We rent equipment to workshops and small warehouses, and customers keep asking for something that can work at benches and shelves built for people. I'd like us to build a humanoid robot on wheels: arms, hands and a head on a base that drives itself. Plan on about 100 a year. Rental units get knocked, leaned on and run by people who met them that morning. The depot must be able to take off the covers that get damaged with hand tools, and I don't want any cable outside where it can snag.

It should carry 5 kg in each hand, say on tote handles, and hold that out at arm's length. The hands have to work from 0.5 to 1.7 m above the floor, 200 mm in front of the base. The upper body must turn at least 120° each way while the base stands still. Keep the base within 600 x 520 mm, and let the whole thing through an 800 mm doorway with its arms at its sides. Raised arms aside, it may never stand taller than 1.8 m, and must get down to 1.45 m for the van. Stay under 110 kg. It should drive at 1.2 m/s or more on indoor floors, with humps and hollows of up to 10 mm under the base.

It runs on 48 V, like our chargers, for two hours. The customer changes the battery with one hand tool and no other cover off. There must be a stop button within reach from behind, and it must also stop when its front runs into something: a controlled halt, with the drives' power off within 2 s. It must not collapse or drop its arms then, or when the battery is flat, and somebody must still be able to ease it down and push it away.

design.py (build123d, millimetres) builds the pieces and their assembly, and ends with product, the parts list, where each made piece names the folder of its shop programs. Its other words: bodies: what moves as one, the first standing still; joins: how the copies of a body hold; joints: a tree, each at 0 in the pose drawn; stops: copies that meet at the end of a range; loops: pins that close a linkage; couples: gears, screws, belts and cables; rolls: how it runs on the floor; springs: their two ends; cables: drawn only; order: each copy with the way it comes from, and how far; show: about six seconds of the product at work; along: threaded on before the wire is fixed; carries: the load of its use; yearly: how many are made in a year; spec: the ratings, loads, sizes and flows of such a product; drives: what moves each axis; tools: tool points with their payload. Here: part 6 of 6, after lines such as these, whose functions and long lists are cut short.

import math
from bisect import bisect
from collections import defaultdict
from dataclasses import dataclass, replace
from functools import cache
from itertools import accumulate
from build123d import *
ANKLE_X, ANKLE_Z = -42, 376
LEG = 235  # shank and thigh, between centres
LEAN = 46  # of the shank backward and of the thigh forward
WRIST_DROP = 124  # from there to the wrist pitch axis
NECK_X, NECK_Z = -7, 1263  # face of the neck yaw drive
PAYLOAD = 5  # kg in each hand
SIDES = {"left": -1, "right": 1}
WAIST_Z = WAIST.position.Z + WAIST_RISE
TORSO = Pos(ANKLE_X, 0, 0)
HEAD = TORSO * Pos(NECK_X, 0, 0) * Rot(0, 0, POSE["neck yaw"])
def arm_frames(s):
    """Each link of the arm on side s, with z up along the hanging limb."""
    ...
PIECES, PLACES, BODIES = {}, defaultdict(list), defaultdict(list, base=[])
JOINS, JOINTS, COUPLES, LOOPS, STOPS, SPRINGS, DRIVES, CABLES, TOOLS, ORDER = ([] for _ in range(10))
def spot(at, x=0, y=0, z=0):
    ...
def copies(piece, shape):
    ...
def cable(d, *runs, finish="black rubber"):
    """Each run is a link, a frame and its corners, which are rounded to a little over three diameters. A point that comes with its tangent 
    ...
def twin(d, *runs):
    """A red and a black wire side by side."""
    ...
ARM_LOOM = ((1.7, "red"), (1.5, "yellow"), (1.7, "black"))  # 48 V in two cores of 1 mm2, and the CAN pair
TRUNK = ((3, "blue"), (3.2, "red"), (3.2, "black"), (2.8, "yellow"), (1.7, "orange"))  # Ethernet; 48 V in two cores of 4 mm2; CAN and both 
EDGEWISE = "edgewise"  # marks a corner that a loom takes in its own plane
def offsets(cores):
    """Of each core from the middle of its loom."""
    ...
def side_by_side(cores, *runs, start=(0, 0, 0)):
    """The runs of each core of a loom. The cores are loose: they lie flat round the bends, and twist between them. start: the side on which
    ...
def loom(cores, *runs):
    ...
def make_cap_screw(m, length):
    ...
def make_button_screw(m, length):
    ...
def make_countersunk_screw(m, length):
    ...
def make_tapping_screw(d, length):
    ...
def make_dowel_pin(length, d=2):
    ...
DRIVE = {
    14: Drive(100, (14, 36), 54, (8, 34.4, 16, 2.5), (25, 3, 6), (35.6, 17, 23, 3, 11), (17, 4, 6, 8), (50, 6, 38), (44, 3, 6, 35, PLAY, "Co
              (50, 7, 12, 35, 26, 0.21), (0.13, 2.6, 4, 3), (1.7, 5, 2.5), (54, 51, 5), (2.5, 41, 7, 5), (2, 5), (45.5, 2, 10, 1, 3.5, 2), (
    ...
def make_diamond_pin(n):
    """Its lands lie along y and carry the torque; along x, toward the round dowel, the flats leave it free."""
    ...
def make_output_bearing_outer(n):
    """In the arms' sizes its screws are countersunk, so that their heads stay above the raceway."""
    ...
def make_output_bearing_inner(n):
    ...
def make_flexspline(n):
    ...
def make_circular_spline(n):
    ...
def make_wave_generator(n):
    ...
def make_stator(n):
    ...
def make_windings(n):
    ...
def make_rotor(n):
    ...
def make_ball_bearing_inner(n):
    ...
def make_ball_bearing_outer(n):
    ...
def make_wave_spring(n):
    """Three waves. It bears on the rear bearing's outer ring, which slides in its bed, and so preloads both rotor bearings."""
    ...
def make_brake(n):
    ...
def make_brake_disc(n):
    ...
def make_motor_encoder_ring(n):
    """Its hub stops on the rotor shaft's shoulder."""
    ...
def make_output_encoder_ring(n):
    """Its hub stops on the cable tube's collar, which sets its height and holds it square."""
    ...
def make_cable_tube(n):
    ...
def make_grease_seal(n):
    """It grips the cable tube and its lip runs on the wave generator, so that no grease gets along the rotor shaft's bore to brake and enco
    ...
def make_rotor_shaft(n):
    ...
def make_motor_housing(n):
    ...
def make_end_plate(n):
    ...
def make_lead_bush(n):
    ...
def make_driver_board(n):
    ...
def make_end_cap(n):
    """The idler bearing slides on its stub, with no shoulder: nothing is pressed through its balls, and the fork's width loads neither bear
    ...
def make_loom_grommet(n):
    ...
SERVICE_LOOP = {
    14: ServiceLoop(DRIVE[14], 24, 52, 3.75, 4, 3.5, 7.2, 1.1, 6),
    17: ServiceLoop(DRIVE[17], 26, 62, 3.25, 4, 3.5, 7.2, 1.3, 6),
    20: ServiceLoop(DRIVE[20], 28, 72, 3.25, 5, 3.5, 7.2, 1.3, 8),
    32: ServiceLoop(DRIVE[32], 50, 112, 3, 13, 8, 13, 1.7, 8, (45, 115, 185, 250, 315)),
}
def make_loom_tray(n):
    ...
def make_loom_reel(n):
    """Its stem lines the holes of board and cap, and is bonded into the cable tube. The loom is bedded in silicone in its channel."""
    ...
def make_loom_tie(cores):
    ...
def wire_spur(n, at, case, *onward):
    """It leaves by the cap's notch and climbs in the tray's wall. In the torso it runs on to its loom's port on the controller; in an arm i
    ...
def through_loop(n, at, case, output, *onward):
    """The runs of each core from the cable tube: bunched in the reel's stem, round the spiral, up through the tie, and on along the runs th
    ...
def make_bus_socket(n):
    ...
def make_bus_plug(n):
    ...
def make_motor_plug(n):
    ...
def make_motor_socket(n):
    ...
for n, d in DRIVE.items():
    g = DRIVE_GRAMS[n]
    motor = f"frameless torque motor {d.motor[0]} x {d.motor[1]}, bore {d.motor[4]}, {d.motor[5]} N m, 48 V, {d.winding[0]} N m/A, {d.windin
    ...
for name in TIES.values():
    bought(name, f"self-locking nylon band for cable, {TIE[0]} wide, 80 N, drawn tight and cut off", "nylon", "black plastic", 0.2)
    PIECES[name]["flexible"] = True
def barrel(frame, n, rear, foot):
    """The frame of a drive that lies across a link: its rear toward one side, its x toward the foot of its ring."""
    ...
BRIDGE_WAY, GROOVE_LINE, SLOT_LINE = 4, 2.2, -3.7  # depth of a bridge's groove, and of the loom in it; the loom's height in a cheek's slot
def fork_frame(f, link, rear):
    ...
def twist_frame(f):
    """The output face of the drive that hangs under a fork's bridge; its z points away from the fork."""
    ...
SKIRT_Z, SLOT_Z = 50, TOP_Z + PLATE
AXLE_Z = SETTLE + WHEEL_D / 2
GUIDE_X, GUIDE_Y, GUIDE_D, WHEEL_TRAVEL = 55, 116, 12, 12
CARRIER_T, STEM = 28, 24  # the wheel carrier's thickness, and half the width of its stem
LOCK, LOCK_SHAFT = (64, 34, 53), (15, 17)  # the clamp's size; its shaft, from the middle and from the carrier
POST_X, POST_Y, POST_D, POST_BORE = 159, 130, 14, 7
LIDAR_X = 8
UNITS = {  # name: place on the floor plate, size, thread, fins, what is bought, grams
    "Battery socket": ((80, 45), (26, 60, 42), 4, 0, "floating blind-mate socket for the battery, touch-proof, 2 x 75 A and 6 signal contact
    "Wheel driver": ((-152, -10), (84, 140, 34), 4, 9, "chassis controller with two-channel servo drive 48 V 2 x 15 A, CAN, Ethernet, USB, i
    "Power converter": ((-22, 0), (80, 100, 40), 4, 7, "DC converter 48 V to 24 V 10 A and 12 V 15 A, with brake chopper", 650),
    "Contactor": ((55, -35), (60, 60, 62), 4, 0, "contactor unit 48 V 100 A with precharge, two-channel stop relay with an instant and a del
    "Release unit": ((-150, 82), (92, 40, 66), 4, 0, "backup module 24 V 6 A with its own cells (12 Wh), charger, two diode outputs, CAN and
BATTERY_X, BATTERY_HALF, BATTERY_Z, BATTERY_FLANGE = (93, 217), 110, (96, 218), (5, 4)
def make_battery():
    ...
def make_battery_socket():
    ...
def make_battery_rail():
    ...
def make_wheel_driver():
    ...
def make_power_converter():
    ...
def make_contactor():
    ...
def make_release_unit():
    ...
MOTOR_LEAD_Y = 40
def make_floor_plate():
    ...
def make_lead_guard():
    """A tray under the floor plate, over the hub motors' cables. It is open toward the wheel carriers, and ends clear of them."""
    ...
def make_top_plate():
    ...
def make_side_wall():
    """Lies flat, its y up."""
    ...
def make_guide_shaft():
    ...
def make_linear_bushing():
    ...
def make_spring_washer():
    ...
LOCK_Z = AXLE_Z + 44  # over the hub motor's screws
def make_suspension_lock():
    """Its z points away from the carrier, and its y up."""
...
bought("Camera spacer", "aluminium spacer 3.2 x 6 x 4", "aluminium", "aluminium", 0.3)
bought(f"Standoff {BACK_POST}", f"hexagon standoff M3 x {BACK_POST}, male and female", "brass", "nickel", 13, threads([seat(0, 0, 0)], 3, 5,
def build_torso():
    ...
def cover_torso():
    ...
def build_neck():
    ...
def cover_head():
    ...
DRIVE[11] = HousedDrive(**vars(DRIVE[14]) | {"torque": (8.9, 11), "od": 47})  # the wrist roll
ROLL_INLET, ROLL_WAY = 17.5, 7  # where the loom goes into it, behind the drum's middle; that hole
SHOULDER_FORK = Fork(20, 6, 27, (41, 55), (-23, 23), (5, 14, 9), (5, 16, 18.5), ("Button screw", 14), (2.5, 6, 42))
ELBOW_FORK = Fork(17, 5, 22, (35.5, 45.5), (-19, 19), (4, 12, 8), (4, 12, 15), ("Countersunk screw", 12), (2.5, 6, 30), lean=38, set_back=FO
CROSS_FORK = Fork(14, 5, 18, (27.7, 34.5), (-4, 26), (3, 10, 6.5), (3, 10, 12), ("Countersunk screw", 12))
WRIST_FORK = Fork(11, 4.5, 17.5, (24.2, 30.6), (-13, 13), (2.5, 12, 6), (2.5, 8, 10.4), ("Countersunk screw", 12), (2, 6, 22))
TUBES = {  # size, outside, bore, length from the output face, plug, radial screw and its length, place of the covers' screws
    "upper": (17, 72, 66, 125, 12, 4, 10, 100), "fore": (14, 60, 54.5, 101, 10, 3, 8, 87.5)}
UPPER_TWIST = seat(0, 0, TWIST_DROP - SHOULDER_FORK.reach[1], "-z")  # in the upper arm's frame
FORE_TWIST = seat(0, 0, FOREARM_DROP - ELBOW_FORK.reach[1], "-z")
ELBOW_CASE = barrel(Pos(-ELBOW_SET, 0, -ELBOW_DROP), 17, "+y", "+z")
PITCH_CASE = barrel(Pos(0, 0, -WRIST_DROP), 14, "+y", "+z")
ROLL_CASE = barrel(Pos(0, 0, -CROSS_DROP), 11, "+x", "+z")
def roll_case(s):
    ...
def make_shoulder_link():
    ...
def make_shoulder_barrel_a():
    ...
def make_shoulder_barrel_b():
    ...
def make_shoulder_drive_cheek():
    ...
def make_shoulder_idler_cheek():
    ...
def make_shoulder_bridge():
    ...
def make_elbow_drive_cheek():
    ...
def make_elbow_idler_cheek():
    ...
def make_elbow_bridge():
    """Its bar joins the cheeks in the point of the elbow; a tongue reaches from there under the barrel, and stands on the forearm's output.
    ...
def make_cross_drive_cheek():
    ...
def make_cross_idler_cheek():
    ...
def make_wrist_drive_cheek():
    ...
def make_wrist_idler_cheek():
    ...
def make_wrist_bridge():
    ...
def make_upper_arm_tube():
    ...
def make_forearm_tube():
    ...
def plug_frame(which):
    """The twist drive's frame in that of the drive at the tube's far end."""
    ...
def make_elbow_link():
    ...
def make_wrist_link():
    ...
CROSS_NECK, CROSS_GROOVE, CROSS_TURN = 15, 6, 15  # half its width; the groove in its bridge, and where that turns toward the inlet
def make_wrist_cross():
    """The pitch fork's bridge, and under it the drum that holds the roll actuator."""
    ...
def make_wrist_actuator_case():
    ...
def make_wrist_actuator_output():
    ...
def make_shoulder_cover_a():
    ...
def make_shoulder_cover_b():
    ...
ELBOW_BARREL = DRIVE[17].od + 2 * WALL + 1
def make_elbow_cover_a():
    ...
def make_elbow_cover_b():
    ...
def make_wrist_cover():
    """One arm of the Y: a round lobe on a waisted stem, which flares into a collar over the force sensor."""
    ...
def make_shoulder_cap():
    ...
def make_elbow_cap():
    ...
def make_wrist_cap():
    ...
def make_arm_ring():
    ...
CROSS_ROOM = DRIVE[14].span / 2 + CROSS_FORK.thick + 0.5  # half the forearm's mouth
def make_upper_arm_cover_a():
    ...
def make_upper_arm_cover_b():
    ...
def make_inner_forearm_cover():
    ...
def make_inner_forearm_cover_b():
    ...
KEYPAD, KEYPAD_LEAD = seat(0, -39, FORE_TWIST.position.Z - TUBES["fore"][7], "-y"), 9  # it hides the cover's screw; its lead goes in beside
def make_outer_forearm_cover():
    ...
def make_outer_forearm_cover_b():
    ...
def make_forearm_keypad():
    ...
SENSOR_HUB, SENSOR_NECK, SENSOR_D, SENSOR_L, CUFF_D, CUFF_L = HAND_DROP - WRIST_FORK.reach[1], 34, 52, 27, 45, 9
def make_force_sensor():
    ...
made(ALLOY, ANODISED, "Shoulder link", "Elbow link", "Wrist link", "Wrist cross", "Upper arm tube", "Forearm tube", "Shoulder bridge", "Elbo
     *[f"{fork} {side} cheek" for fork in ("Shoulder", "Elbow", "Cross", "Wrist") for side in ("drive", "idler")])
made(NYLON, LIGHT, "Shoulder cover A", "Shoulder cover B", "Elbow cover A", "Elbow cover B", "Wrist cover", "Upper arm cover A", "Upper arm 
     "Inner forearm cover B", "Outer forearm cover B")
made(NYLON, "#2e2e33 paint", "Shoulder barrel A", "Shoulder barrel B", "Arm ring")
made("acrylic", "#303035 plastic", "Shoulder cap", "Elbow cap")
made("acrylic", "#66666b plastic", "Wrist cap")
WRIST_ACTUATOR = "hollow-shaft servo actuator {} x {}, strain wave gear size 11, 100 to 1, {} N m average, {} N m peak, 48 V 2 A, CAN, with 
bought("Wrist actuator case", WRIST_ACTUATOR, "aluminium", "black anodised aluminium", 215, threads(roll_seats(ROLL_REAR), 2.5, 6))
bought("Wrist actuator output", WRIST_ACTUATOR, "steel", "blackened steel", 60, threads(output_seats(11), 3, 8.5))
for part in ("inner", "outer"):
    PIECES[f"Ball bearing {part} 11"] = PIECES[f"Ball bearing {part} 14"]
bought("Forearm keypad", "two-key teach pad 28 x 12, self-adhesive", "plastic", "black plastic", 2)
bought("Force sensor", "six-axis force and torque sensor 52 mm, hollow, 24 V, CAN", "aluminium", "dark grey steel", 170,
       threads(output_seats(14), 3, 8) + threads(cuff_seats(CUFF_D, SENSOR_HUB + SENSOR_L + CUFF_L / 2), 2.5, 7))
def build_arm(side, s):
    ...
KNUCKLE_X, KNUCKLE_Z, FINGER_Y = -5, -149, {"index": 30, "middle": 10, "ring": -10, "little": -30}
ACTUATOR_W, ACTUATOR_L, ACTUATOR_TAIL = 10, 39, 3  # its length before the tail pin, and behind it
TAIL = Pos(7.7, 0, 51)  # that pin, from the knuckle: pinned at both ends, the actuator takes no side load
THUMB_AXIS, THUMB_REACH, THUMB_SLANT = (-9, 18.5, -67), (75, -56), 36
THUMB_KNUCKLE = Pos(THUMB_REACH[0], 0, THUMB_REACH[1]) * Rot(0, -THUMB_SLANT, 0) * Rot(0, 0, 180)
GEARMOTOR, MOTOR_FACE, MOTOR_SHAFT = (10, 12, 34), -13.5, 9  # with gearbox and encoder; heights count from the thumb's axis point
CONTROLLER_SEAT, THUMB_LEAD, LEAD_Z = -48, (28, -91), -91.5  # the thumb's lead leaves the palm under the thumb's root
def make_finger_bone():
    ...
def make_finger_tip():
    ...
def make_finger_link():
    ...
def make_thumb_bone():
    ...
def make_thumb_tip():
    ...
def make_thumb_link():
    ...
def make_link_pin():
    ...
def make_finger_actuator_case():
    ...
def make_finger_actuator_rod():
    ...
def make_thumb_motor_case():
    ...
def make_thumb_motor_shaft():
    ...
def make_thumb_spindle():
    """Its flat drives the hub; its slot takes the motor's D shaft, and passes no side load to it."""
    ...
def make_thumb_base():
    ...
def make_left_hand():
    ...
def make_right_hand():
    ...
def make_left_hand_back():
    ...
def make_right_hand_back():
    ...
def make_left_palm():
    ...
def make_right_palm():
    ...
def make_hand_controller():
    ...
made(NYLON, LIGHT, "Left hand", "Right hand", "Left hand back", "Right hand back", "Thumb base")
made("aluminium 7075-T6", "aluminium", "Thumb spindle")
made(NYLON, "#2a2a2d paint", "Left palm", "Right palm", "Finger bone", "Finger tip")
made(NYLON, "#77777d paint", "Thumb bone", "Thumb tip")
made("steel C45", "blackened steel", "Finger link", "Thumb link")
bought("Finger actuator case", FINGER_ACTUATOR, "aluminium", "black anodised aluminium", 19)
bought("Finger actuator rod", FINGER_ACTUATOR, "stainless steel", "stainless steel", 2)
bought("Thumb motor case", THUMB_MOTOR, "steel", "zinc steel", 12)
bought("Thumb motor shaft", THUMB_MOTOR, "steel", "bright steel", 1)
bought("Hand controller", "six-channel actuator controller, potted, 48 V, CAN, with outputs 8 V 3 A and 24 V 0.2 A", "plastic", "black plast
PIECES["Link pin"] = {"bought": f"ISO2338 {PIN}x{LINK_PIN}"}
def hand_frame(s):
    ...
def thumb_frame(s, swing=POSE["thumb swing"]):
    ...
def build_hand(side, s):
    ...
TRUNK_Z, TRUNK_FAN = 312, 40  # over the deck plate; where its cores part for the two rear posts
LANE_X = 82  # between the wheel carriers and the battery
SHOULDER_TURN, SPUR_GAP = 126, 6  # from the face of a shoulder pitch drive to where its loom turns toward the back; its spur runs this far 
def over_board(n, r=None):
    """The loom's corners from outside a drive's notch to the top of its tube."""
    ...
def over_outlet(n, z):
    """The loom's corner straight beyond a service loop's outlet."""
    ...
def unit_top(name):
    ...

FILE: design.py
def wire_base():
    def lead(d, *points, **more):
        cable(d, ("base", HERE, *points), **more)

    socket_top, driver, converter, contactor, release = (unit_top(name) for name in UNITS)
    lead(6, (73, 35, socket_top), (73, 35, 176), (42, -12, 176), (42, -12, contactor), finish="red rubber")  # battery to contactor, 10 mm2
    lead(6, (73, 50, socket_top), (73, 50, 176), (31, -12, 176), (31, -12, contactor))
    lead(4, (32, -30, contactor), (32, -30, 170), (0, -30, 170), (0, -30, converter))
    lead(4, (-50, 20, converter), (-50, 20, 150), (-125, 20, 150), (-125, 20, driver))
    loom(TRUNK[1:4], ("base", HERE, (40, -55, contactor), (40, -55, 180), (-130, -55, 180), (-130, -55, driver)))
    for d, name, y in ((3, "Power switch", 65), (4, "Charge socket", 22)):
        x, side, z = PANEL_PARTS[name][0]
        lead(d, (x - PANEL_DEPTH, side, z), (LANE_X + 5, side, z), (LANE_X + 5, y, z), (LANE_X + 5, y, socket_top))
    for name, y in (("Release button", 78), ("Release selector", 72)):
        x, side, z = PANEL_PARTS[name][0]
        lane = math.copysign(BATTERY_HALF + 30, side)
        lead(2.5, (x - PANEL_DEPTH, side, z), (175, side, z), (125, lane, 209), (LANE_X + 7, lane, 209), (LANE_X + 7, y, 209), (-125, y, 209), (-125, y, release))
    lead(5, (-112, 66, release), (-112, 66, 190), (-112, -22, 190), (40, -22, 190), (40, -22, contactor))  # release unit: charging, both outputs and CAN
    lead(2.5, (LIDAR_X, 0, SLOT_Z), (LIDAR_X, 0, 216), (-130, 0, 216), (-130, 0, driver))
    cable(3, ("base", EDGE_LEAD, (0, 0, -3), (0, 0, 20)), ("base", HERE, (-215, 45, 105), (-194, 45, 105)))
    for (side, s), dock in zip(SIDES.items(), DOCK_SENSORS):
        y = s * MOTOR_LEAD_Y
        cable(5, (f"{side} wheel carrier", HERE, (0, s * (HUB_Y + 10), AXLE_Z), (0, s * 96, AXLE_Z)), ("base", HERE, (0, s * 70, 80), (0, y, 80), (-72, y, 80), (-96, y, 104), (-110, y, 104)))
        top, lane = LOCK_Z + LOCK[2] / 2, s * (GUIDE_Y - CARRIER_T / 2 - LOCK[1] + 8)
        cable(2.5, (f"{side} wheel carrier", HERE, (-s * 15, lane, top), (-s * 15, lane, top + 22)), ("base", HERE, (-70, s * 48, 198), (-145, s * 48, 198), (-145, s * 48, driver)))  # suspension lock
        cable(2.5, ("base", eye(s), (0, 0, 0), (0, 0, -25)), ("base", HERE, (-165, s * 45, 203), (-165, s * 45, driver)))
        cable(2, ("base", dock, (0, 0, -10), (0, 0, -47), (-84, 0, -47)))
        twin(0.8, ("base", HERE, (-230.5, s * 100, BAND_Z), (-180, s * 100, BAND_Z), (-180, s * 30, BAND_Z), (-180, s * 30, driver)))  # lamp

def wire_trunk():
    d, y, driver, contactor = BIG, BIG.z_loom - LEG_IN, unit_top("Wheel driver"), unit_top("Contactor")
    cores = side_by_side(
        TRUNK, ("base", HERE, (TRUNK_FAN, y, TRUNK_Z), (ANKLE_X, y, TRUNK_Z, EDGEWISE)), ("base", ANKLE_CASE, (0, 0, d.z_loom)), ("shank", ANKLE_OUT, (0, 0, SLOT_LINE), (LEG, 0, SLOT_LINE)),
        ("thigh", KNEE_CASE, *over_board(32, 52)[::-1], (TRUNK_SLOT, 0, d.z_loom - 15), (TRUNK_SLOT, 0, SLOT_LINE), (LEG, 0, SLOT_LINE)),
        ("waist", HIP_CASE, *over_board(32)[::-1], (d.loom_r, 0, 76), (68, 0, LEG_IN)), ("waist", YAW_CASE, (0, 0, d.roller[0])))
    outlet = YAW_CASE * SERVICE_LOOP[32].outlet
    for core, loop, aside in zip(cores, through_loop(32, YAW_CASE, "torso", "waist"), offsets(TRUNK)):
        core += [*loop, ("torso", outlet, (0, aside, CONTROLLER_Z - 38 - outlet.position.Z))]
    wire_spur(32, YAW_CASE, "torso", ("torso", YAW_CASE, (SERVICE_LOOP[32].lane, 0, CONTROLLER_Z - 38 - WAIST_Z)))
    feet = [  # of each core: its way from its unit, and its place in a post
        ([(-120, 30, driver), (-120, 30, 204), (LANE_X - 4, 30, 204)], (POST_X, POST_Y - 1.7)),
        ([(LANE_X - 6, -45, contactor), (LANE_X - 6, -45, 200)], (POST_X, -POST_Y - 1.6)),
        ([(LANE_X - 2, -45, contactor), (LANE_X - 2, -45, 200)], (POST_X, -POST_Y + 1.6)),
        ([(LANE_X - 6, -15, contactor), (LANE_X - 6, -15, 199)], (POST_X - 0.6, POST_Y + 1.6)),
        ([(LANE_X, -15, contactor), (LANE_X, -15, 195)], (POST_X + 2, POST_Y + 0.9))]
    for (size, colour), core, (start, post) in zip(TRUNK, cores, feet):
        (lane, _, low), high = start[-1], core[0][2][2]
        cable(size, ("base", HERE, *start, (lane, post[1], low), (*post, low), (*post, high)), *core, finish=f"{colour} plastic")


def wire_torso():
    def lead(d, *points):
        cable(d, ("torso", TORSO, *points))

    low, high, top = CONTROLLER_Z - 38, CONTROLLER_Z + 38, COMPUTER_Z + 55
    middle, (stop, _, height) = FRAME_OUT + 13, STOP_AT.position
    lead(4, (20, 55, 995), (20, 96, 995), (middle, 96, 995), (middle, 76, 995))  # computer
    lead(2, (stop - PANEL_DEPTH, 5, height - 4), (middle + 2, 5, height - 4), (middle + 2, 5, high))  # stop button
    lead(2, (PANEL_DEPTH - stop, -5, height - 4), (middle, -5, height - 4), (middle, -5, high))  # the chest's stop button
    x, _, z = SPEAKER_AT.position + (0, 0, FOAM_FITTED + SPEAKER_SIZE[2])
    twin(1, ("torso", TORSO, (x, -25, z), (x, -25, z + 8), (-60, -92, z + 10), (-20, -92, 880), (-20, -92, COMPUTER_Z - 35), (-20, -55, COMPUTER_Z - 35)))  # loudspeaker
    lead(2, (-55, 55, MIC_Z - 8), (-55, 55, 1140), (-20, 55, 1140), (-20, 30, 1060), (-20, 30, top))
    twin(0.8, ("torso", TORSO, (CHEST + 8, 0, LIGHT_Z), (-90, 0, LIGHT_Z), (-60, 95, LIGHT_Z), (middle, 95, 880), (middle, 60, 900), (middle, 60, low)))  # lamp
    for s in SIDES.values():
        twin(1, ("torso", TORSO, (-55, s * (FAN_Y + 30), 975), (-55, s * 90, 975), (middle, s * 90, 975), (middle, s * 76, 975)))
    lead(2, (middle, -10, high), (middle, -10, NECK_LEAD_Z), (NECK_X, -4.5, NECK_LEAD_Z), (NECK_X, -4.5, POST_TOP))  # neck yaw
    above, nod_r = NECK_Z + BRACKET_T + 4.2, SERVO_D / 2
    cable(2, ("torso", TORSO, (middle, 10, high), (middle, 10, NECK_LEAD_Z), (NECK_X - 1.3, 0, NECK_LEAD_Z + 6), (NECK_X - 1.3, 0, POST_TOP)),
          ("neck", HEAD, (-1.3, 0, above), (-26, 0, above), (-26, 8, NOD_Z), (-nod_r, 8, NOD_Z)))
    cable(2, ("neck", HEAD, (nod_r, 12, NOD_Z), (27, 12, NOD_Z), (27, 12, NOD_Z + 18)),
          ("neck cross", HEAD, (16, 24, TILT_Z + 16), (0, 29, TILT_Z + 16), (0, 29, TILT_Z), (0, nod_r, TILT_Z)))  # neck roll, in a bow for the nod
    cable(2.5, ("torso", TORSO, (NECK_X + 1.1, 0, top), (NECK_X + 1.1, 0, POST_TOP)), ("neck", HEAD, (1.1, 0, above), (27, 0, above), (27, 0, NOD_Z + 5)),
          ("neck cross", HEAD, (16, 0, TILT_Z - 5), (16, 0, TILT_Z + 30)), ("head", HEAD, (0, 0, EYE_Z), (CARRIER_X - CAMERA_STAND, 0, EYE_Z)))  # head cameras
    behind = CARRIER_X - CAMERA_STAND / 2
    cable(1.2, ("head", HEAD * COLOUR_CAMERA, (0, 0, -COLOUR_CAMERA_SIZE[1]), (0, 0, -COLOUR_CAMERA_SIZE[1] - 6)), ("head", HEAD, (behind, 0, EYE_Z - 34), (behind, 0, EYE_Z - 1)))


def through_fork(f, link, at):
    """From a drive's tube along the cheek's slot, and in the bridge's groove to its hole."""
    (x, y, _), middle = f.loom_turn, DRIVE[f.size].span / 2
    groove = {CROSS_FORK: [(x, y, CROSS_TURN, EDGEWISE), (x, ROLL_INLET, middle)], ELBOW_FORK: [(x, y, middle, EDGEWISE), spot(twist_frame(f), 0, 0, -6.5)]}.get(f, [(x, y, middle)])
    return link, at, (0, 0, SLOT_LINE), (x, y, SLOT_LINE), *groove


def wire_arm(side, s):
    _, _, yoke, upper, elbow, forearm, cross, wrist = arm_frames(s)
    links = [f"{side} {name}" for name in ("shoulder", "shoulder yoke", "upper arm", "elbow yoke", "forearm", "wrist cross", "hand")]
    big, small, hand, middle = DRIVE[17], DRIVE[14], hand_frame(s), FRAME_OUT + 13
    inward = through_loop(20, TORSO * pitch_case(s), "torso", links[0], ("torso", TORSO * pitch_case(s), over_outlet(20, SHOULDER_TURN), (0, 0, SHOULDER_TURN, EDGEWISE)),
                          ("torso", TORSO, (35, s * 52, 1120), (middle, s * 52, 1105), (middle, s * 52, CONTROLLER_Z + 38)))
    shoulder = side_by_side(ARM_LOOM, (links[0], TORSO * pitch_case(s), (0, 0, MID.roller[0])), (links[0], roll_case(s), (MID.loom_r, 0, MID.span / 2), *over_board(20)),
                            through_fork(SHOULDER_FORK, links[1], barrel(yoke, 20, "+x", "+z")), (links[1], upper * UPPER_TWIST, (0, 0, big.roller[0])))
    upper_arm = through_loop(17, upper * UPPER_TWIST, links[2], links[1], (links[2], upper * UPPER_TWIST, over_outlet(17, TUBES["upper"][3] + 10), (0, 0, TUBES["upper"][3] + 30)),
                             (links[2], upper * ELBOW_CASE, (big.loom_r, 0, 55), *over_board(17)), through_fork(ELBOW_FORK, links[3], fork_frame(ELBOW_FORK, elbow, "+y")),
                             (links[3], forearm * FORE_TWIST, (0, 0, small.roller[0])))
    lower_arm = through_loop(14, forearm * FORE_TWIST, links[4], links[3], (links[4], forearm * FORE_TWIST, over_outlet(14, plug_frame("fore").position.X - small.loom_r)),
                             (links[4], forearm * PITCH_CASE, (small.loom_r, 0, small.span / 2, EDGEWISE), *over_board(14)),
                             through_fork(CROSS_FORK, links[5], barrel(cross, 14, "+y", "+z")), (links[5], cross * ROLL_CASE, (0, 0, DRIVE[11].span / 2 + ROLL_INLET)),
                             through_fork(WRIST_FORK, links[6], barrel(wrist, 11, "+x", "+z")), (links[6], hand, (0, 0, CONTROLLER_SEAT + 8)))
    for k, (size, colour) in enumerate(ARM_LOOM):
        cable(size, *[(link, at, *points[::-1]) for link, at, *points in inward[k][::-1]], *shoulder[k], *upper_arm[k], *lower_arm[k], finish=f"{colour} plastic")
    turn, y = SHOULDER_TURN - SPUR_GAP, s * (52 + SPUR_GAP)
    wire_spur(20, TORSO * pitch_case(s), "torso", ("torso", TORSO * pitch_case(s), (SERVICE_LOOP[20].lane, 0, turn), (0, 0, turn, EDGEWISE)),
              ("torso", TORSO, (35, y, 1120), (middle, y, 1105), (middle, y, CONTROLLER_Z + 38)))
    wire_spur(17, upper * UPPER_TWIST, links[2])
    wire_spur(14, forearm * FORE_TWIST, links[4])
    inlet = DRIVE[11].span / 2 + ROLL_INLET
    for k, (_, colour) in enumerate(ARM_LOOM, -1):  # the roll actuator's tap: a lead from each terminal to its splice on the loom
        lane = -2.4 * k
        cable(0.9, (links[5], cross * ROLL_CASE, (14, lane, inlet - ROLL_WAY / 2 - 1), (14, lane, inlet - 1.4), (29.5, -0.7 * k, inlet - 1.3 * k)), finish=f"{colour} plastic")
    z = KEYPAD.position.Z
    twin(0.6, (links[4], forearm, (KEYPAD_LEAD, s * 36, z), (KEYPAD_LEAD, s * 29.8, z), (KEYPAD_LEAD, s * 29.8, 34 - WRIST_DROP), (24, s * 22, 33 - WRIST_DROP), (24, 28, 33 - WRIST_DROP)),
         (links[4], forearm * PITCH_CASE, (32, 1, small.z_loom - 0.4), (24, 1, small.z_loom - 0.4), (19, 1, small.z_cap + 0.2)))  # keypad
    cable(1.5, (links[6], hand, (12, 0, -SENSOR_L - CUFF_L), (12, 0, CONTROLLER_SEAT + 8)))  # force sensor
    x, end = KNUCKLE_X + TAIL.position.X, TAIL.position.Z + ACTUATOR_TAIL
    for k, (finger, y) in enumerate(FINGER_Y.items()):
        lane, foot = x + 1.2 * (k % 2), s * (6.5 + 5 * (k // 2))
        across_hand = [(lane, foot, CONTROLLER_SEAT), (lane, foot, LEAD_Z + 1), (x, -s * y, LEAD_Z + 1)] if finger != "ring" else [(x, -s * y, CONTROLLER_SEAT)]
        twin(0.6, (links[6], hand, *across_hand), (f"{side} {finger} actuator", hand, (x, -s * y, KNUCKLE_Z + end)))
    x, y, _ = THUMB_AXIS
    twin(0.6, (links[6], hand, (0, s * 6.5, CONTROLLER_SEAT), (0, s * 6.5, LEAD_Z - 0.5), (0, -s * y, LEAD_Z - 0.5), (x + GEARMOTOR[0] / 2, -s * y, LEAD_Z - 0.5)))  # thumb motor
    knuckle, (y, z), x = thumb_frame(s) * THUMB_KNUCKLE, THUMB_LEAD, TAIL.position.X
    twin(0.6, (links[6], hand, (6.5, s * 8, CONTROLLER_SEAT), (6.5, s * 8, z), (6.5, -s * y, z), (15, -s * y, z), (15, -s * y, z - 9), (15, -s * (y + 17), z - 9)),  # a loop for the thumb's swing
         (f"{side} thumb base", knuckle, (20, 0, end + 3.5), (x, 0, end + 3.5)), (f"{side} thumb actuator", knuckle, (x, 0, end)))


build_chassis()
build_leg()
cover_base()
build_torso()
build_neck()
cover_torso()
cover_head()
for side, s in SIDES.items():
    build_arm(side, s)
    build_hand(side, s)
    wire_arm(side, s)
wire_base()
wire_trunk()
wire_torso()


def arm(side, **moves):
    return {f"{side} {joint.replace('_', ' ')}": value for joint, value in moves.items()}


def pinch(finger, thumb):
    return arm("left", index=finger, thumb=thumb)


def stature(lean, stoop=0, back=0):
    """The leg unfolds with the waist over the ankle, or tilted back from there."""
    return {"ankle": lean - LEAN + back, "knee": 2 * (lean - LEAN), "waist pitch": lean - LEAN - stoop - back}


SCENES = [
    (1.4, {"roll": 250, "neck yaw": -22, "neck pitch": -12, **arm("left", shoulder_pitch=-30, shoulder_roll=15, elbow=20), **arm("right", shoulder_pitch=-25, shoulder_roll=20, elbow=25)}),
    (1.4, {**stature(46, 15, 15), **arm("left", shoulder_pitch=-80, shoulder_roll=-5, elbow=-10, forearm_twist=40, wrist_pitch=-15, wrist_roll=15, thumb_swing=25),
           **arm("right", shoulder_pitch=-65, shoulder_roll=0, upper_arm_twist=-20, elbow=0, forearm_twist=-20, wrist_pitch=-20, wrist_roll=20)}),
    (0.5, pinch(-6, -3)),
    (1.5, {**stature(8), "neck pitch": 0, **arm("left", shoulder_pitch=-45, elbow=45, wrist_pitch=10), **arm("right", shoulder_pitch=-20, shoulder_roll=10, upper_arm_twist=0, wrist_pitch=0, wrist_roll=0)}),
    (1.4, {"waist yaw": 50, "neck yaw": -5, "neck roll": 15, **arm("left", shoulder_pitch=-75, shoulder_roll=10, upper_arm_twist=20, elbow=0, forearm_twist=-60)})]
AT_REST = {joint: 0 for _, scene in SCENES for joint in scene}
POSES = list(accumulate([scene for _, scene in SCENES], lambda pose, scene: pose | scene, initial=AT_REST))[1:]
SHOW = [{"move": pose, "seconds": seconds} for (seconds, _), pose in zip(SCENES, POSES)]

if __name__ == "__main__":
    assembly = Compound(children=[
        *copies("Floor plate", make_floor_plate()),  # Floor plate
        *copies("Castor wheel", make_castor_wheel()),  # Castor wheel
        *copies("Castor plate", make_castor_plate()),  # Castor plate
        *copies("Castor fork", make_castor_fork()),  # Castor fork
        *copies("Button screw M6x10", make_button_screw(6, 10)),  # Button screw M6x10
        *copies("Battery socket", make_battery_socket()),  # Battery socket
        *copies("Button screw M4x16", make_button_screw(4, 16)),  # Button screw M4x16
        *copies("Wheel driver", make_wheel_driver()),  # Wheel driver
        *copies("Power converter", make_power_converter()),  # Power converter
        *copies("Contactor", make_contactor()),  # Contactor
        *copies("Release unit", make_release_unit()),  # Release unit
        *copies("Battery rail", make_battery_rail()),  # Battery rail
        *copies("Guide shaft", make_guide_shaft()),  # Guide shaft
        *copies("Button screw M6x20", make_button_screw(6, 20)),  # Button screw M6x20
        *copies("Wheel carrier", make_wheel_carrier()),  # Wheel carrier
        *copies("Linear bushing", make_linear_bushing()),  # Linear bushing
        *copies("Suspension lock", make_suspension_lock()),  # Suspension lock
        *copies("Button screw M6x40", make_button_screw(6, 40)),  # Button screw M6x40
        *copies("Hub motor stator", make_hub_motor_stator()),  # Hub motor stator
        *copies("Hub motor wheel", make_hub_motor_wheel()),  # Hub motor wheel
        *copies("Spring washer", make_spring_washer()),  # Spring washer
        *copies("Wheel spring", make_wheel_spring()),  # Wheel spring
        *copies("Lead guard", make_lead_guard()),  # Lead guard
        *copies("Side wall", make_side_wall()),  # Side wall
        *copies("Button screw M4x10", make_button_screw(4, 10)),  # Button screw M4x10
        *copies("Top plate", make_top_plate()),  # Top plate
        *copies("Lidar", make_lidar()),  # Lidar
        *copies("Button screw M3x12", make_button_screw(3, 12)),  # Button screw M3x12
        *copies("Connector hood", make_connector_hood()),  # Connector hood
        *copies("Tapping screw 2.9x16", make_tapping_screw(2.9, 16)),  # Tapping screw 2.9x16
        *copies("Deck post", make_deck_post()),  # Deck post
        *copies("Post nut", make_post_nut()),  # Post nut
        *copies("Deck plate", make_deck_plate()),  # Deck plate
        *copies("Ankle stand", make_ankle_stand()),  # Ankle stand
        *copies("Output bearing inner 32", make_output_bearing_inner(32)),  # Output bearing inner 32
        *copies("Output bearing outer 32", make_output_bearing_outer(32)),  # Output bearing outer 32
        *copies("Flexspline 32", make_flexspline(32)),  # Flexspline 32
        *copies("Cap screw M8x16", make_cap_screw(8, 16)),  # Cap screw M8x16
        *copies("Cable tube 32", make_cable_tube(32)),  # Cable tube 32
        *copies("Grease seal 32", make_grease_seal(32)),  # Grease seal 32
        *copies("Motor housing 32", make_motor_housing(32)),  # Motor housing 32
        *copies("Stator 32", make_stator(32)),  # Stator 32
        *copies("Windings 32", make_windings(32)),  # Windings 32
        *copies("Rotor shaft 32", make_rotor_shaft(32)),  # Rotor shaft 32
        *copies("Rotor 32", make_rotor(32)),  # Rotor 32
        *copies("Ball bearing outer 32", make_ball_bearing_outer(32)),  # Ball bearing outer 32
        *copies("Ball bearing inner 32", make_ball_bearing_inner(32)),  # Ball bearing inner 32
        *copies("Wave spring 32", make_wave_spring(32)),  # Wave spring 32
        *copies("End plate 32", make_end_plate(32)),  # End plate 32
        *copies("Lead bush 32", make_lead_bush(32)),  # Lead bush 32
        *copies("Countersunk screw M3x8", make_countersunk_screw(3, 8)),  # Countersunk screw M3x8
        *copies("Brake 32", make_brake(32)),  # Brake 32
        *copies("Brake disc 32", make_brake_disc(32)),  # Brake disc 32
        *copies("Motor encoder ring 32", make_motor_encoder_ring(32)),  # Motor encoder ring 32
        *copies("Wave generator 32", make_wave_generator(32)),  # Wave generator 32
        *copies("Circular spline 32", make_circular_spline(32)),  # Circular spline 32
        *copies("Cap screw M5x50", make_cap_screw(5, 50)),  # Cap screw M5x50
        *copies("Output encoder ring 32", make_output_encoder_ring(32)),  # Output encoder ring 32
        *copies("Motor plug 32", make_motor_plug(32)),  # Motor plug 32
        *copies("Driver board 32", make_driver_board(32)),  # Driver board 32
        *copies("Motor socket 32", make_motor_socket(32)),  # Motor socket 32
        *copies("Bus socket 32", make_bus_socket(32)),  # Bus socket 32
        *copies("Bus plug 32", make_bus_plug(32)),  # Bus plug 32
        *copies("Loom grommet 32", make_loom_grommet(32)),  # Loom grommet 32
        *copies("End cap 32", make_end_cap(32)),  # End cap 32
        *copies("Countersunk screw M3x16", make_countersunk_screw(3, 16)),  # Countersunk screw M3x16
        *copies("Loom tray 32", make_loom_tray(32)),  # Loom tray 32
        *copies("Loom reel 32", make_loom_reel(32)),  # Loom reel 32
        *copies("Trunk tie", make_loom_tie(TRUNK)),  # Trunk tie
        *copies("Ankle steady", make_ankle_steady()),  # Ankle steady
        *copies("Cap screw M8x25", make_cap_screw(8, 25)),  # Cap screw M8x25
        *copies("Waist mount", make_waist_mount()),  # Waist mount
        *copies("Waist link", make_waist_link()),  # Waist link
        *copies("Cap screw M6x35", make_cap_screw(6, 35)),  # Cap screw M6x35
        *copies("Cap screw M6x30", make_cap_screw(6, 30)),  # Cap screw M6x30
        *copies("Waist drum A", make_waist_drum_a()),  # Waist drum A
        *copies("Waist drum B", make_waist_drum_b()),  # Waist drum B
        *copies("Countersunk screw M3x6", make_countersunk_screw(3, 6)),  # Countersunk screw M3x6
        *copies("Thigh ring", make_thigh_ring()),  # Thigh ring
        *copies("Thigh bridge", make_thigh_bridge()),  # Thigh bridge
        *copies("Dowel pin 8x20", make_dowel_pin(20, 8)),  # Dowel pin 8x20
        *copies("Dowel pin 8x18", make_dowel_pin(18, 8)),  # Dowel pin 8x18
        *copies("Diamond pin 8x18", make_diamond_pin(32)),  # Diamond pin 8x18
        *copies("Cap screw M8x30", make_cap_screw(8, 30)),  # Cap screw M8x30
        *copies("Thigh drive cheek", make_thigh_drive_cheek()),  # Thigh drive cheek
        *copies("Countersunk screw M6x20", make_countersunk_screw(6, 20)),  # Countersunk screw M6x20
        *copies("Countersunk screw M8x20", make_countersunk_screw(8, 20)),  # Countersunk screw M8x20
        *copies("Thigh idler cheek", make_thigh_idler_cheek()),  # Thigh idler cheek
        *copies("Left thigh cover", make_left_thigh_cover()),  # Left thigh cover
        *copies("Countersunk screw M3x10", make_countersunk_screw(3, 10)),  # Countersunk screw M3x10
        *copies("Right thigh cover", make_right_thigh_cover()),  # Right thigh cover
        *copies("Deck spacer", make_deck_spacer()),  # Deck spacer
        *copies("Front deck cover", make_front_deck_cover()),  # Front deck cover
        *copies("Rear deck cover", make_rear_deck_cover()),  # Rear deck cover
        *copies("Deck block", make_deck_block()),  # Deck block
        *copies("Deck brow", make_deck_brow()),  # Deck brow
        *copies("Shank drive plate", make_shank_drive_plate()),  # Shank drive plate
        *copies("Shank bridge", make_shank_bridge()),  # Shank bridge
        *copies("Shank front cover", make_shank_front_cover()),  # Shank front cover
        *copies("Button screw M3x10", make_button_screw(3, 10)),  # Button screw M3x10
        *copies("Shank rear cover", make_shank_rear_cover()),  # Shank rear cover
        *copies("Shank idler plate", make_shank_idler_plate()),  # Shank idler plate
        *copies("Shank facing", make_shank_facing()),  # Shank facing
        *copies("Ankle shroud", make_ankle_shroud()),  # Ankle shroud
        *copies("Cap screw M4x55", make_cap_screw(4, 55)),  # Cap screw M4x55
        *copies("Ankle cover", make_ankle_cover()),  # Ankle cover
        *copies("Tapping screw 2.9x13", make_tapping_screw(2.9, 13)),  # Tapping screw 2.9x13
        *copies("Fascia", make_fascia()),  # Fascia
        *copies("Short insert", make_short_insert()),  # Short insert
        *copies("Depth camera", make_depth_camera()),  # Depth camera
        *copies("Button screw M3x6", make_button_screw(3, 6)),  # Button screw M3x6
        *copies("Left light guide", make_left_light_guide()),  # Left light guide
        *copies("Lamp", make_lamp()),  # Lamp
        *copies("Dock sensor", make_dock_sensor()),  # Dock sensor
        *copies("Right light guide", make_right_light_guide()),  # Right light guide
        *copies("Safety edge", make_safety_edge()),  # Safety edge
        *copies("Bumper", make_bumper()),  # Bumper
        *copies("Switch panel", make_switch_panel()),  # Switch panel
        *copies("Socket panel", make_socket_panel()),  # Socket panel
        *copies("Power switch", make_power_switch()),  # Power switch

        *copies("Panel nut 19", make_panel_nut(19)),  # Panel nut 19
        *copies("Charge socket", make_charge_socket()),  # Charge socket
        *copies("Panel nut 16", make_panel_nut(16)),  # Panel nut 16
        *copies("Release button", make_release_button()),  # Release button
        *copies("Release selector", make_release_selector()),  # Release selector
        *copies("Button screw M4x12", make_button_screw(4, 12)),  # Button screw M4x12
        *copies("Battery", make_battery()),  # Battery
        *copies("Battery hatch", make_battery_hatch()),  # Battery hatch
        *copies("Cap screw M4x14", make_cap_screw(4, 14)),  # Cap screw M4x14
        *copies("Side skirt", make_side_skirt()),  # Side skirt
        *copies("Upper skirt block", make_upper_skirt_block()),  # Upper skirt block
        *copies("Lower skirt block", make_lower_skirt_block()),  # Lower skirt block
        *copies("Countersunk screw M3x20", make_countersunk_screw(3, 20)),  # Countersunk screw M3x20
        *copies("Skirt bezel", make_skirt_bezel()),  # Skirt bezel
        *copies("Skirt insert", make_skirt_insert()),  # Skirt insert
        *copies("Back frame plate", make_back_frame_plate()),  # Back frame plate
        *copies("Computer", make_computer()),  # Computer
        *copies("Countersunk screw M4x12", make_countersunk_screw(4, 12)),  # Countersunk screw M4x12
        *copies("Motion controller", make_motion_controller()),  # Motion controller
        *copies("Stop bracket", make_stop_bracket()),  # Stop bracket
        *copies("Stop button", make_stop_button()),  # Stop button
        *copies("Panel nut 22", make_panel_nut(22)),  # Panel nut 22
        *copies("Button screw M4x8", make_button_screw(4, 8)),  # Button screw M4x8
        *copies("Frame mount", make_frame_mount()),  # Frame mount
        *copies("Output bearing inner 20", make_output_bearing_inner(20)),  # Output bearing inner 20
        *copies("Output bearing outer 20", make_output_bearing_outer(20)),  # Output bearing outer 20
        *copies("Flexspline 20", make_flexspline(20)),  # Flexspline 20
        *copies("Cap screw M5x12", make_cap_screw(5, 12)),  # Cap screw M5x12
        *copies("Cable tube 20", make_cable_tube(20)),  # Cable tube 20
        *copies("Grease seal 20", make_grease_seal(20)),  # Grease seal 20
        *copies("Motor housing 20", make_motor_housing(20)),  # Motor housing 20
        *copies("Stator 20", make_stator(20)),  # Stator 20
        *copies("Windings 20", make_windings(20)),  # Windings 20
        *copies("Rotor shaft 20", make_rotor_shaft(20)),  # Rotor shaft 20
        *copies("Rotor 20", make_rotor(20)),  # Rotor 20
        *copies("Ball bearing outer 20", make_ball_bearing_outer(20)),  # Ball bearing outer 20
        *copies("Ball bearing inner 20", make_ball_bearing_inner(20)),  # Ball bearing inner 20
        *copies("Wave spring 20", make_wave_spring(20)),  # Wave spring 20
        *copies("End plate 20", make_end_plate(20)),  # End plate 20
        *copies("Lead bush 20", make_lead_bush(20)),  # Lead bush 20
        *copies("Countersunk screw M2x6", make_countersunk_screw(2, 6)),  # Countersunk screw M2x6
        *copies("Brake 20", make_brake(20)),  # Brake 20
        *copies("Brake disc 20", make_brake_disc(20)),  # Brake disc 20
        *copies("Motor encoder ring 20", make_motor_encoder_ring(20)),  # Motor encoder ring 20
        *copies("Wave generator 20", make_wave_generator(20)),  # Wave generator 20
        *copies("Circular spline 20", make_circular_spline(20)),  # Circular spline 20
        *copies("Countersunk screw M3x45", make_countersunk_screw(3, 45)),  # Countersunk screw M3x45
        *copies("Output encoder ring 20", make_output_encoder_ring(20)),  # Output encoder ring 20
        *copies("Motor plug 20", make_motor_plug(20)),  # Motor plug 20
        *copies("Driver board 20", make_driver_board(20)),  # Driver board 20
        *copies("Motor socket 20", make_motor_socket(20)),  # Motor socket 20
        *copies("Bus socket 20", make_bus_socket(20)),  # Bus socket 20
        *copies("Bus plug 20", make_bus_plug(20)),  # Bus plug 20
        *copies("End cap 20", make_end_cap(20)),  # End cap 20
        *copies("Countersunk screw M2.5x12", make_countersunk_screw(2.5, 12)),  # Countersunk screw M2.5x12
        *copies("Loom tray 20", make_loom_tray(20)),  # Loom tray 20
        *copies("Loom reel 20", make_loom_reel(20)),  # Loom reel 20
        *copies("Loom tie", make_loom_tie(ARM_LOOM)),  # Loom tie
        *copies("Neck post", make_neck_post()),  # Neck post
        *copies("Neck actuator case", make_neck_actuator_case()),  # Neck actuator case
        *copies("Neck actuator output", make_neck_actuator_output()),  # Neck actuator output
        *copies("Cap screw M2.5x30", make_cap_screw(2.5, 30)),  # Cap screw M2.5x30
        *copies("Button screw M5x12", make_button_screw(5, 12)),  # Button screw M5x12
        *copies("Button screw M6x16", make_button_screw(6, 16)),  # Button screw M6x16
        *copies("Front frame plate", make_front_frame_plate()),  # Front frame plate
        *copies("Fan", make_fan()),  # Fan
        *copies("Button screw M4x20", make_button_screw(4, 20)),  # Button screw M4x20
        *copies("Microphone array", make_microphone_array()),  # Microphone array
        *copies("Button screw M3x8", make_button_screw(3, 8)),  # Button screw M3x8
        *copies("Microphone gasket", make_microphone_gasket()),  # Microphone gasket
        *copies("Neck yaw bracket", make_neck_yaw_bracket()),  # Neck yaw bracket
        *copies("Neck bush", make_neck_bush()),  # Neck bush
        *copies("Cap screw M2.5x8", make_cap_screw(2.5, 8)),  # Cap screw M2.5x8
        *copies("Neck pitch bracket", make_neck_pitch_bracket()),  # Neck pitch bracket
        *copies("Head carrier", make_head_carrier()),  # Head carrier
        *copies("Camera spacer", make_camera_spacer()),  # Camera spacer
        *copies("Cap screw M3x10", make_cap_screw(3, 10)),  # Cap screw M3x10
        *copies("Chest shell", make_chest_shell()),  # Chest shell
        *copies("Upper chest brace", make_upper_chest_brace()),  # Upper chest brace
        *copies("Threaded insert", make_threaded_insert()),  # Threaded insert
        *copies("Lower chest brace", make_lower_chest_brace()),  # Lower chest brace
        *copies("Left seam tongue", make_left_seam_tongue()),  # Left seam tongue
        *copies("Right seam tongue", make_right_seam_tongue()),  # Right seam tongue
        *copies("Chest panel", make_chest_panel()),  # Chest panel
        *copies("Microphone grille", make_microphone_grille()),  # Microphone grille
        *copies("Chest lens", make_chest_lens()),  # Chest lens
        *copies("Standoff 60", make_standoff(60)),  # Standoff 60
        *copies("Back shell", make_back_shell()),  # Back shell
        *copies("Back cowl", make_back_cowl()),  # Back cowl
        *copies("Rear belly pan", make_rear_belly_pan()),  # Rear belly pan
        *copies("Front belly pan", make_front_belly_pan()),  # Front belly pan
        *copies("Speaker gasket", make_speaker_gasket()),  # Speaker gasket
        *copies("Speaker", make_speaker()),  # Speaker
        *copies("Tapping screw 2.2x9.5", make_tapping_screw(2.2, 9.5)),  # Tapping screw 2.2x9.5
        *copies("Cap screw M4x8", make_cap_screw(4, 8)),  # Cap screw M4x8
        *copies("Belly light guide", make_belly_light_guide()),  # Belly light guide
        *copies("Shoulder surround", make_shoulder_surround()),  # Shoulder surround
        *copies("Rear head shell", make_rear_head_shell()),  # Rear head shell
        *copies("Cap screw M3x8", make_cap_screw(3, 8)),  # Cap screw M3x8
        *copies("Visor", make_visor()),  # Visor
        *copies("Colour camera", make_colour_camera()),  # Colour camera
        *copies("Face window", make_face_window()),  # Face window
        *copies("Shoulder link", make_shoulder_link()),  # Shoulder link
        *copies("Cap screw M5x16", make_cap_screw(5, 16)),  # Cap screw M5x16
        *copies("Loom grommet 20", make_loom_grommet(20)),  # Loom grommet 20
        *copies("Shoulder barrel A", make_shoulder_barrel_a()),  # Shoulder barrel A
        *copies("Shoulder barrel B", make_shoulder_barrel_b()),  # Shoulder barrel B
        *copies("Upper arm tube", make_upper_arm_tube()),  # Upper arm tube
        *copies("Output bearing inner 17", make_output_bearing_inner(17)),  # Output bearing inner 17
        *copies("Output bearing outer 17", make_output_bearing_outer(17)),  # Output bearing outer 17
        *copies("Flexspline 17", make_flexspline(17)),  # Flexspline 17
        *copies("Cap screw M5x10", make_cap_screw(5, 10)),  # Cap screw M5x10
        *copies("Cable tube 17", make_cable_tube(17)),  # Cable tube 17
        *copies("Grease seal 17", make_grease_seal(17)),  # Grease seal 17
        *copies("Motor housing 17", make_motor_housing(17)),  # Motor housing 17
        *copies("Stator 17", make_stator(17)),  # Stator 17
        *copies("Windings 17", make_windings(17)),  # Windings 17
        *copies("Rotor shaft 17", make_rotor_shaft(17)),  # Rotor shaft 17
        *copies("Rotor 17", make_rotor(17)),  # Rotor 17
        *copies("Ball bearing outer 17", make_ball_bearing_outer(17)),  # Ball bearing outer 17
        *copies("Ball bearing inner 17", make_ball_bearing_inner(17)),  # Ball bearing inner 17
        *copies("Wave spring 17", make_wave_spring(17)),  # Wave spring 17
        *copies("End plate 17", make_end_plate(17)),  # End plate 17
        *copies("Lead bush 17", make_lead_bush(17)),  # Lead bush 17
        *copies("Countersunk screw M2x5", make_countersunk_screw(2, 5)),  # Countersunk screw M2x5
        *copies("Brake 17", make_brake(17)),  # Brake 17
        *copies("Brake disc 17", make_brake_disc(17)),  # Brake disc 17
        *copies("Motor encoder ring 17", make_motor_encoder_ring(17)),  # Motor encoder ring 17
        *copies("Wave generator 17", make_wave_generator(17)),  # Wave generator 17
        *copies("Circular spline 17", make_circular_spline(17)),  # Circular spline 17
        *copies("Countersunk screw M3x40", make_countersunk_screw(3, 40)),  # Countersunk screw M3x40
        *copies("Output encoder ring 17", make_output_encoder_ring(17)),  # Output encoder ring 17
        *copies("Motor plug 17", make_motor_plug(17)),  # Motor plug 17
        *copies("Driver board 17", make_driver_board(17)),  # Driver board 17
        *copies("Motor socket 17", make_motor_socket(17)),  # Motor socket 17
        *copies("Bus socket 17", make_bus_socket(17)),  # Bus socket 17
        *copies("Bus plug 17", make_bus_plug(17)),  # Bus plug 17
        *copies("End cap 17", make_end_cap(17)),  # End cap 17
        *copies("Countersunk screw M2x10", make_countersunk_screw(2, 10)),  # Countersunk screw M2x10
        *copies("Loom tray 17", make_loom_tray(17)),  # Loom tray 17
        *copies("Loom reel 17", make_loom_reel(17)),  # Loom reel 17
        *copies("Cap screw M2x6", make_cap_screw(2, 6)),  # Cap screw M2x6
        *copies("Elbow link", make_elbow_link()),  # Elbow link
        *copies("Countersunk screw M4x10", make_countersunk_screw(4, 10)),  # Countersunk screw M4x10
        *copies("Shoulder bridge", make_shoulder_bridge()),  # Shoulder bridge
        *copies("Dowel pin 5x16", make_dowel_pin(16, 5)),  # Dowel pin 5x16
        *copies("Arm ring", make_arm_ring()),  # Arm ring
        *copies("Loom grommet 17", make_loom_grommet(17)),  # Loom grommet 17
        *copies("Upper arm cover A", make_upper_arm_cover_a()),  # Upper arm cover A
        *copies("Upper arm cover B", make_upper_arm_cover_b()),  # Upper arm cover B
        *copies("Button screw M3x5", make_button_screw(3, 5)),  # Button screw M3x5
        *copies("Shoulder drive cheek", make_shoulder_drive_cheek()),  # Shoulder drive cheek
        *copies("Button screw M5x14", make_button_screw(5, 14)),  # Button screw M5x14
        *copies("Countersunk screw M5x14", make_countersunk_screw(5, 14)),  # Countersunk screw M5x14
        *copies("Shoulder idler cheek", make_shoulder_idler_cheek()),  # Shoulder idler cheek
        *copies("Shoulder cover A", make_shoulder_cover_a()),  # Shoulder cover A
        *copies("Countersunk screw M2.5x6", make_countersunk_screw(2.5, 6)),  # Countersunk screw M2.5x6
        *copies("Shoulder cap", make_shoulder_cap()),  # Shoulder cap
        *copies("Shoulder cover B", make_shoulder_cover_b()),  # Shoulder cover B
        *copies("Forearm tube", make_forearm_tube()),  # Forearm tube
        *copies("Output bearing inner 14", make_output_bearing_inner(14)),  # Output bearing inner 14
        *copies("Output bearing outer 14", make_output_bearing_outer(14)),  # Output bearing outer 14
        *copies("Flexspline 14", make_flexspline(14)),  # Flexspline 14
        *copies("Cable tube 14", make_cable_tube(14)),  # Cable tube 14
        *copies("Grease seal 14", make_grease_seal(14)),  # Grease seal 14
        *copies("Motor housing 14", make_motor_housing(14)),  # Motor housing 14
        *copies("Stator 14", make_stator(14)),  # Stator 14
        *copies("Windings 14", make_windings(14)),  # Windings 14
        *copies("Rotor shaft 14", make_rotor_shaft(14)),  # Rotor shaft 14
        *copies("Rotor 14", make_rotor(14)),  # Rotor 14
        *copies("Ball bearing outer 14", make_ball_bearing_outer(14)),  # Ball bearing outer 14
        *copies("Ball bearing inner 14", make_ball_bearing_inner(14)),  # Ball bearing inner 14
        *copies("Wave spring 14", make_wave_spring(14)),  # Wave spring 14
        *copies("End plate 14", make_end_plate(14)),  # End plate 14
        *copies("Lead bush 14", make_lead_bush(14)),  # Lead bush 14
        *copies("Brake 14", make_brake(14)),  # Brake 14
        *copies("Brake disc 14", make_brake_disc(14)),  # Brake disc 14
        *copies("Motor encoder ring 14", make_motor_encoder_ring(14)),  # Motor encoder ring 14
        *copies("Wave generator 14", make_wave_generator(14)),  # Wave generator 14
        *copies("Circular spline 14", make_circular_spline(14)),  # Circular spline 14
        *copies("Countersunk screw M3x35", make_countersunk_screw(3, 35)),  # Countersunk screw M3x35
        *copies("Output encoder ring 14", make_output_encoder_ring(14)),  # Output encoder ring 14
        *copies("Motor plug 14", make_motor_plug(14)),  # Motor plug 14
        *copies("Driver board 14", make_driver_board(14)),  # Driver board 14
        *copies("Motor socket 14", make_motor_socket(14)),  # Motor socket 14
        *copies("Bus socket 14", make_bus_socket(14)),  # Bus socket 14
        *copies("Bus plug 14", make_bus_plug(14)),  # Bus plug 14
        *copies("End cap 14", make_end_cap(14)),  # End cap 14
        *copies("Loom tray 14", make_loom_tray(14)),  # Loom tray 14
        *copies("Loom reel 14", make_loom_reel(14)),  # Loom reel 14
        *copies("Wrist link", make_wrist_link()),  # Wrist link
        *copies("Elbow bridge", make_elbow_bridge()),  # Elbow bridge
        *copies("Dowel pin 4x12", make_dowel_pin(12, 4)),  # Dowel pin 4x12
        *copies("Cap screw M3x12", make_cap_screw(3, 12)),  # Cap screw M3x12
        *copies("Loom grommet 14", make_loom_grommet(14)),  # Loom grommet 14
        *copies("Wrist cross", make_wrist_cross()),  # Wrist cross
        *copies("Wrist actuator case", make_wrist_actuator_case()),  # Wrist actuator case
        *copies("Wrist actuator output", make_wrist_actuator_output()),  # Wrist actuator output
        *copies("Ball bearing outer 11", make_ball_bearing_outer(11)),  # Ball bearing outer 11
        *copies("Ball bearing inner 11", make_ball_bearing_inner(11)),  # Ball bearing inner 11
        *copies("Dowel pin 3x10", make_dowel_pin(10, 3)),  # Dowel pin 3x10
        *copies("Cross drive cheek", make_cross_drive_cheek()),  # Cross drive cheek
        *copies("Countersunk screw M3x12", make_countersunk_screw(3, 12)),  # Countersunk screw M3x12
        *copies("Cross idler cheek", make_cross_idler_cheek()),  # Cross idler cheek
        *copies("Inner forearm cover", make_inner_forearm_cover()),  # Inner forearm cover
        *copies("Outer forearm cover", make_outer_forearm_cover()),  # Outer forearm cover
        *copies("Inner forearm cover B", make_inner_forearm_cover_b()),  # Inner forearm cover B
        *copies("Outer forearm cover B", make_outer_forearm_cover_b()),  # Outer forearm cover B
        *copies("Countersunk screw M2.5x5", make_countersunk_screw(2.5, 5)),  # Countersunk screw M2.5x5
        *copies("Forearm keypad", make_forearm_keypad()),  # Forearm keypad
        *copies("Elbow drive cheek", make_elbow_drive_cheek()),  # Elbow drive cheek
        *copies("Elbow idler cheek", make_elbow_idler_cheek()),  # Elbow idler cheek
        *copies("Elbow cover A", make_elbow_cover_a()),  # Elbow cover A
        *copies("Elbow cap", make_elbow_cap()),  # Elbow cap
        *copies("Elbow cover B", make_elbow_cover_b()),  # Elbow cover B
        *copies("Force sensor", make_force_sensor()),  # Force sensor
        *copies("Wrist bridge", make_wrist_bridge()),  # Wrist bridge
        *copies("Dowel pin 2.5x8", make_dowel_pin(8, 2.5)),  # Dowel pin 2.5x8
        *copies("Wrist drive cheek", make_wrist_drive_cheek()),  # Wrist drive cheek
        *copies("Wrist idler cheek", make_wrist_idler_cheek()),  # Wrist idler cheek
        *copies("Wrist cover", make_wrist_cover()),  # Wrist cover
        *copies("Wrist cap", make_wrist_cap()),  # Wrist cap
        *copies("Left hand", make_left_hand()),  # Left hand
        *copies("Finger bone", make_finger_bone()),  # Finger bone
        *copies("Finger actuator case", make_finger_actuator_case()),  # Finger actuator case
        *copies("Finger actuator rod", make_finger_actuator_rod()),  # Finger actuator rod
        *copies("Dowel pin 12", make_dowel_pin(12)),  # Dowel pin 12
        *copies("Finger tip", make_finger_tip()),  # Finger tip
        *copies("Finger link", make_finger_link()),  # Finger link
        *copies("Link pin", make_link_pin()),  # Link pin
        *copies("Dowel pin 80", make_dowel_pin(80)),  # Dowel pin 80
        *copies("Dowel pin 75", make_dowel_pin(75)),  # Dowel pin 75
        *copies("Thumb base", make_thumb_base()),  # Thumb base
        *copies("Thumb bone", make_thumb_bone()),  # Thumb bone
        *copies("Thumb tip", make_thumb_tip()),  # Thumb tip
        *copies("Thumb link", make_thumb_link()),  # Thumb link
        *copies("Dowel pin 20", make_dowel_pin(20)),  # Dowel pin 20
        *copies("Dowel pin 16", make_dowel_pin(16)),  # Dowel pin 16
        *copies("Thumb spindle", make_thumb_spindle()),  # Thumb spindle
        *copies("Thumb motor case", make_thumb_motor_case()),  # Thumb motor case
        *copies("Thumb motor shaft", make_thumb_motor_shaft()),  # Thumb motor shaft
        *copies("Left hand back", make_left_hand_back()),  # Left hand back
        *copies("Left palm", make_left_palm()),  # Left palm
        *copies("Tapping screw 2.2x25", make_tapping_screw(2.2, 25)),  # Tapping screw 2.2x25
        *copies("Hand controller", make_hand_controller()),  # Hand controller
        *copies("Countersunk screw M2.5x8", make_countersunk_screw(2.5, 8)),  # Countersunk screw M2.5x8
        *copies("Right hand", make_right_hand()),  # Right hand
        *copies("Right hand back", make_right_hand_back()),  # Right hand back
        *copies("Right palm", make_right_palm()),  # Right palm
    ])

product = {
    "name": "Wheeled humanoid with a folding leg",
    "yearly": 100,
    "pieces": PIECES,
    "bodies": dict(BODIES),
    "joins": JOINS,  # machine screws are class 10.9 (12.9 in the drives) and get medium thread locker where they go into metal
    "joints": JOINTS,
    "couples": COUPLES,
    "loops": LOOPS,
    "stops": STOPS,
    "springs": SPRINGS,
    "drives": DRIVES,

    # It works standing, with both suspension locks shut. Its feet then reach 157 before the drive axle, 164 behind and 161 to each side, even with every castor swung inward.
    # With 5 kg in each hand and the arms level, the centre of mass lies at most 118 ahead or 105 aside: 39 or more inside those feet, at any height and any turn of the waist.
    # The locks open only for driving, when the sprung wheels bear 290 N and the first castor would lift at 109 ahead, 114 behind or 78 aside. With the loads that the force sensors read, the controller
    # first brings the centre of mass within 35 of the axle's middle (a full load on bent arms, the hips 80 behind the ankle); 1 m/s2 along and 0.5 across add 59 and 30 to that.
    # It brings the load in likewise, with the locks shut, when the lidar sees somebody near.
    "tools": TOOLS,
    # Supply: the 48 V 15 Ah battery (60 A fuse) feeds the contactor unit through its socket (10 mm2); the power switch and the charge socket go to the battery's own protection.
    # The stop buttons on the back and the chest of the torso, whose two contacts each lie in series, and the safety edge behind the bumper, give a stop of category 1: the relay's instant output ramps the joints down, and the wheels at 1 m/s2.
    # Its delayed output opens the contactor after 1.6 s; the brakes of all 16 joint drives, of the two wrist roll actuators and of both wheels then fall in. Near an obstacle the lidar has already slowed the robot to 0.3 m/s.
    # If the supply fails under way, the suspension locks shut with the brakes: a tenth of a degree of pitch then unloads the drive wheels, so that they cannot brake hard enough to throw it.
    # 48 V, 30 A, switched (2 x 4 mm2, with CAN): to the chassis controller, whose two 15 A channels drive the hub motors, their brakes and encoders (5 mm cables); it also opens both suspension locks (24 V, 2.5 mm cables).
    # 48 V, 30 A, switched (red and black, 4 mm2): the trunk runs up the rear deck posts and through ankle, knee, waist pitch and waist yaw to the motion controller.
    # Beside them run CAN with both stop loops (yellow), Ethernet from the chassis controller (blue), and 48 V, 5 A, unswitched (orange, 1 mm2), which keeps motion controller and computer alive after a stop.
    # 48 V, 15 A, switched, from the motion controller (red and black, 1 mm2, PTFE), with CAN (yellow): a loom to each arm, through its six drives and the wrist roll actuator, which taps 2 A for its own driver, to the hand controller.
    # No board passes current on. Each taps its loom (at a service loop by a spur of 0.25, 0.5, 0.5 or 1 mm2) through one keyed plug of 3 A a contact, and draws at most 3, 6, 7.5 and 12 A in sizes 14, 17, 20 and 32; its bridge steps that up to a peak of 4, 8, 10.5 and 26 A in the motor.
    # The motion controller shares out the supply: a motor takes that much from the loom only while it runs, and under 1 A while it holds its rated torque.
    # Each driver board has, on its motor socket, the three phases (black, red, yellow; PTFE, 0.25 to 2.5 mm2), the thermistor (white) and the 24 V brake (blue, held at half duty); it reads both encoder rings, and at the wrist the keypad.
    # 24 V, 6 A, from the release unit's own cells, which the unswitched 48 V keeps charged: after a stop or with a flat battery it feeds the switched and the unswitched cores through diodes, while the release button is held.
    # No bridge can run on 24 V. The selector (wheels, left arm, right arm, waist, leg) says over CAN which brakes open; each board pulses its own, so that a loaded joint sinks no faster than 5 deg/s.
    # 48 V, 10 A, unswitched: to the converter, whose 24 V and 12 V feed the contactor's coil and, by way of the chassis controller, lidar, base cameras, docking sensors and lamps.
    # 24 V, 3 A, switched, and 12 V, 8 A, from the motion controller: neck actuators; computer (with Ethernet), fans and belly lamp. The computer feeds the head's depth and colour cameras, microphones and loudspeaker.
    # 8 V, 3 A, from each hand controller: five linear actuators and, at 75 % duty, the thumb's motor; 24 V: the force sensor.
    "cables": CABLES,  # holes and grooves in bridges and links are deburred, not lined: the looms lie still in them
    "rolls": {"along": [-1, 0, 0], "wheels": ROLLING},
    "order": ORDER,
    "show": SHOW,
    "carries": [{"on": [tool["on"]], "newtons": 9.81 * PAYLOAD} for tool in TOOLS],
    "spec": {"grams": 88500, "volts": 48, "run_hours": 2},
}
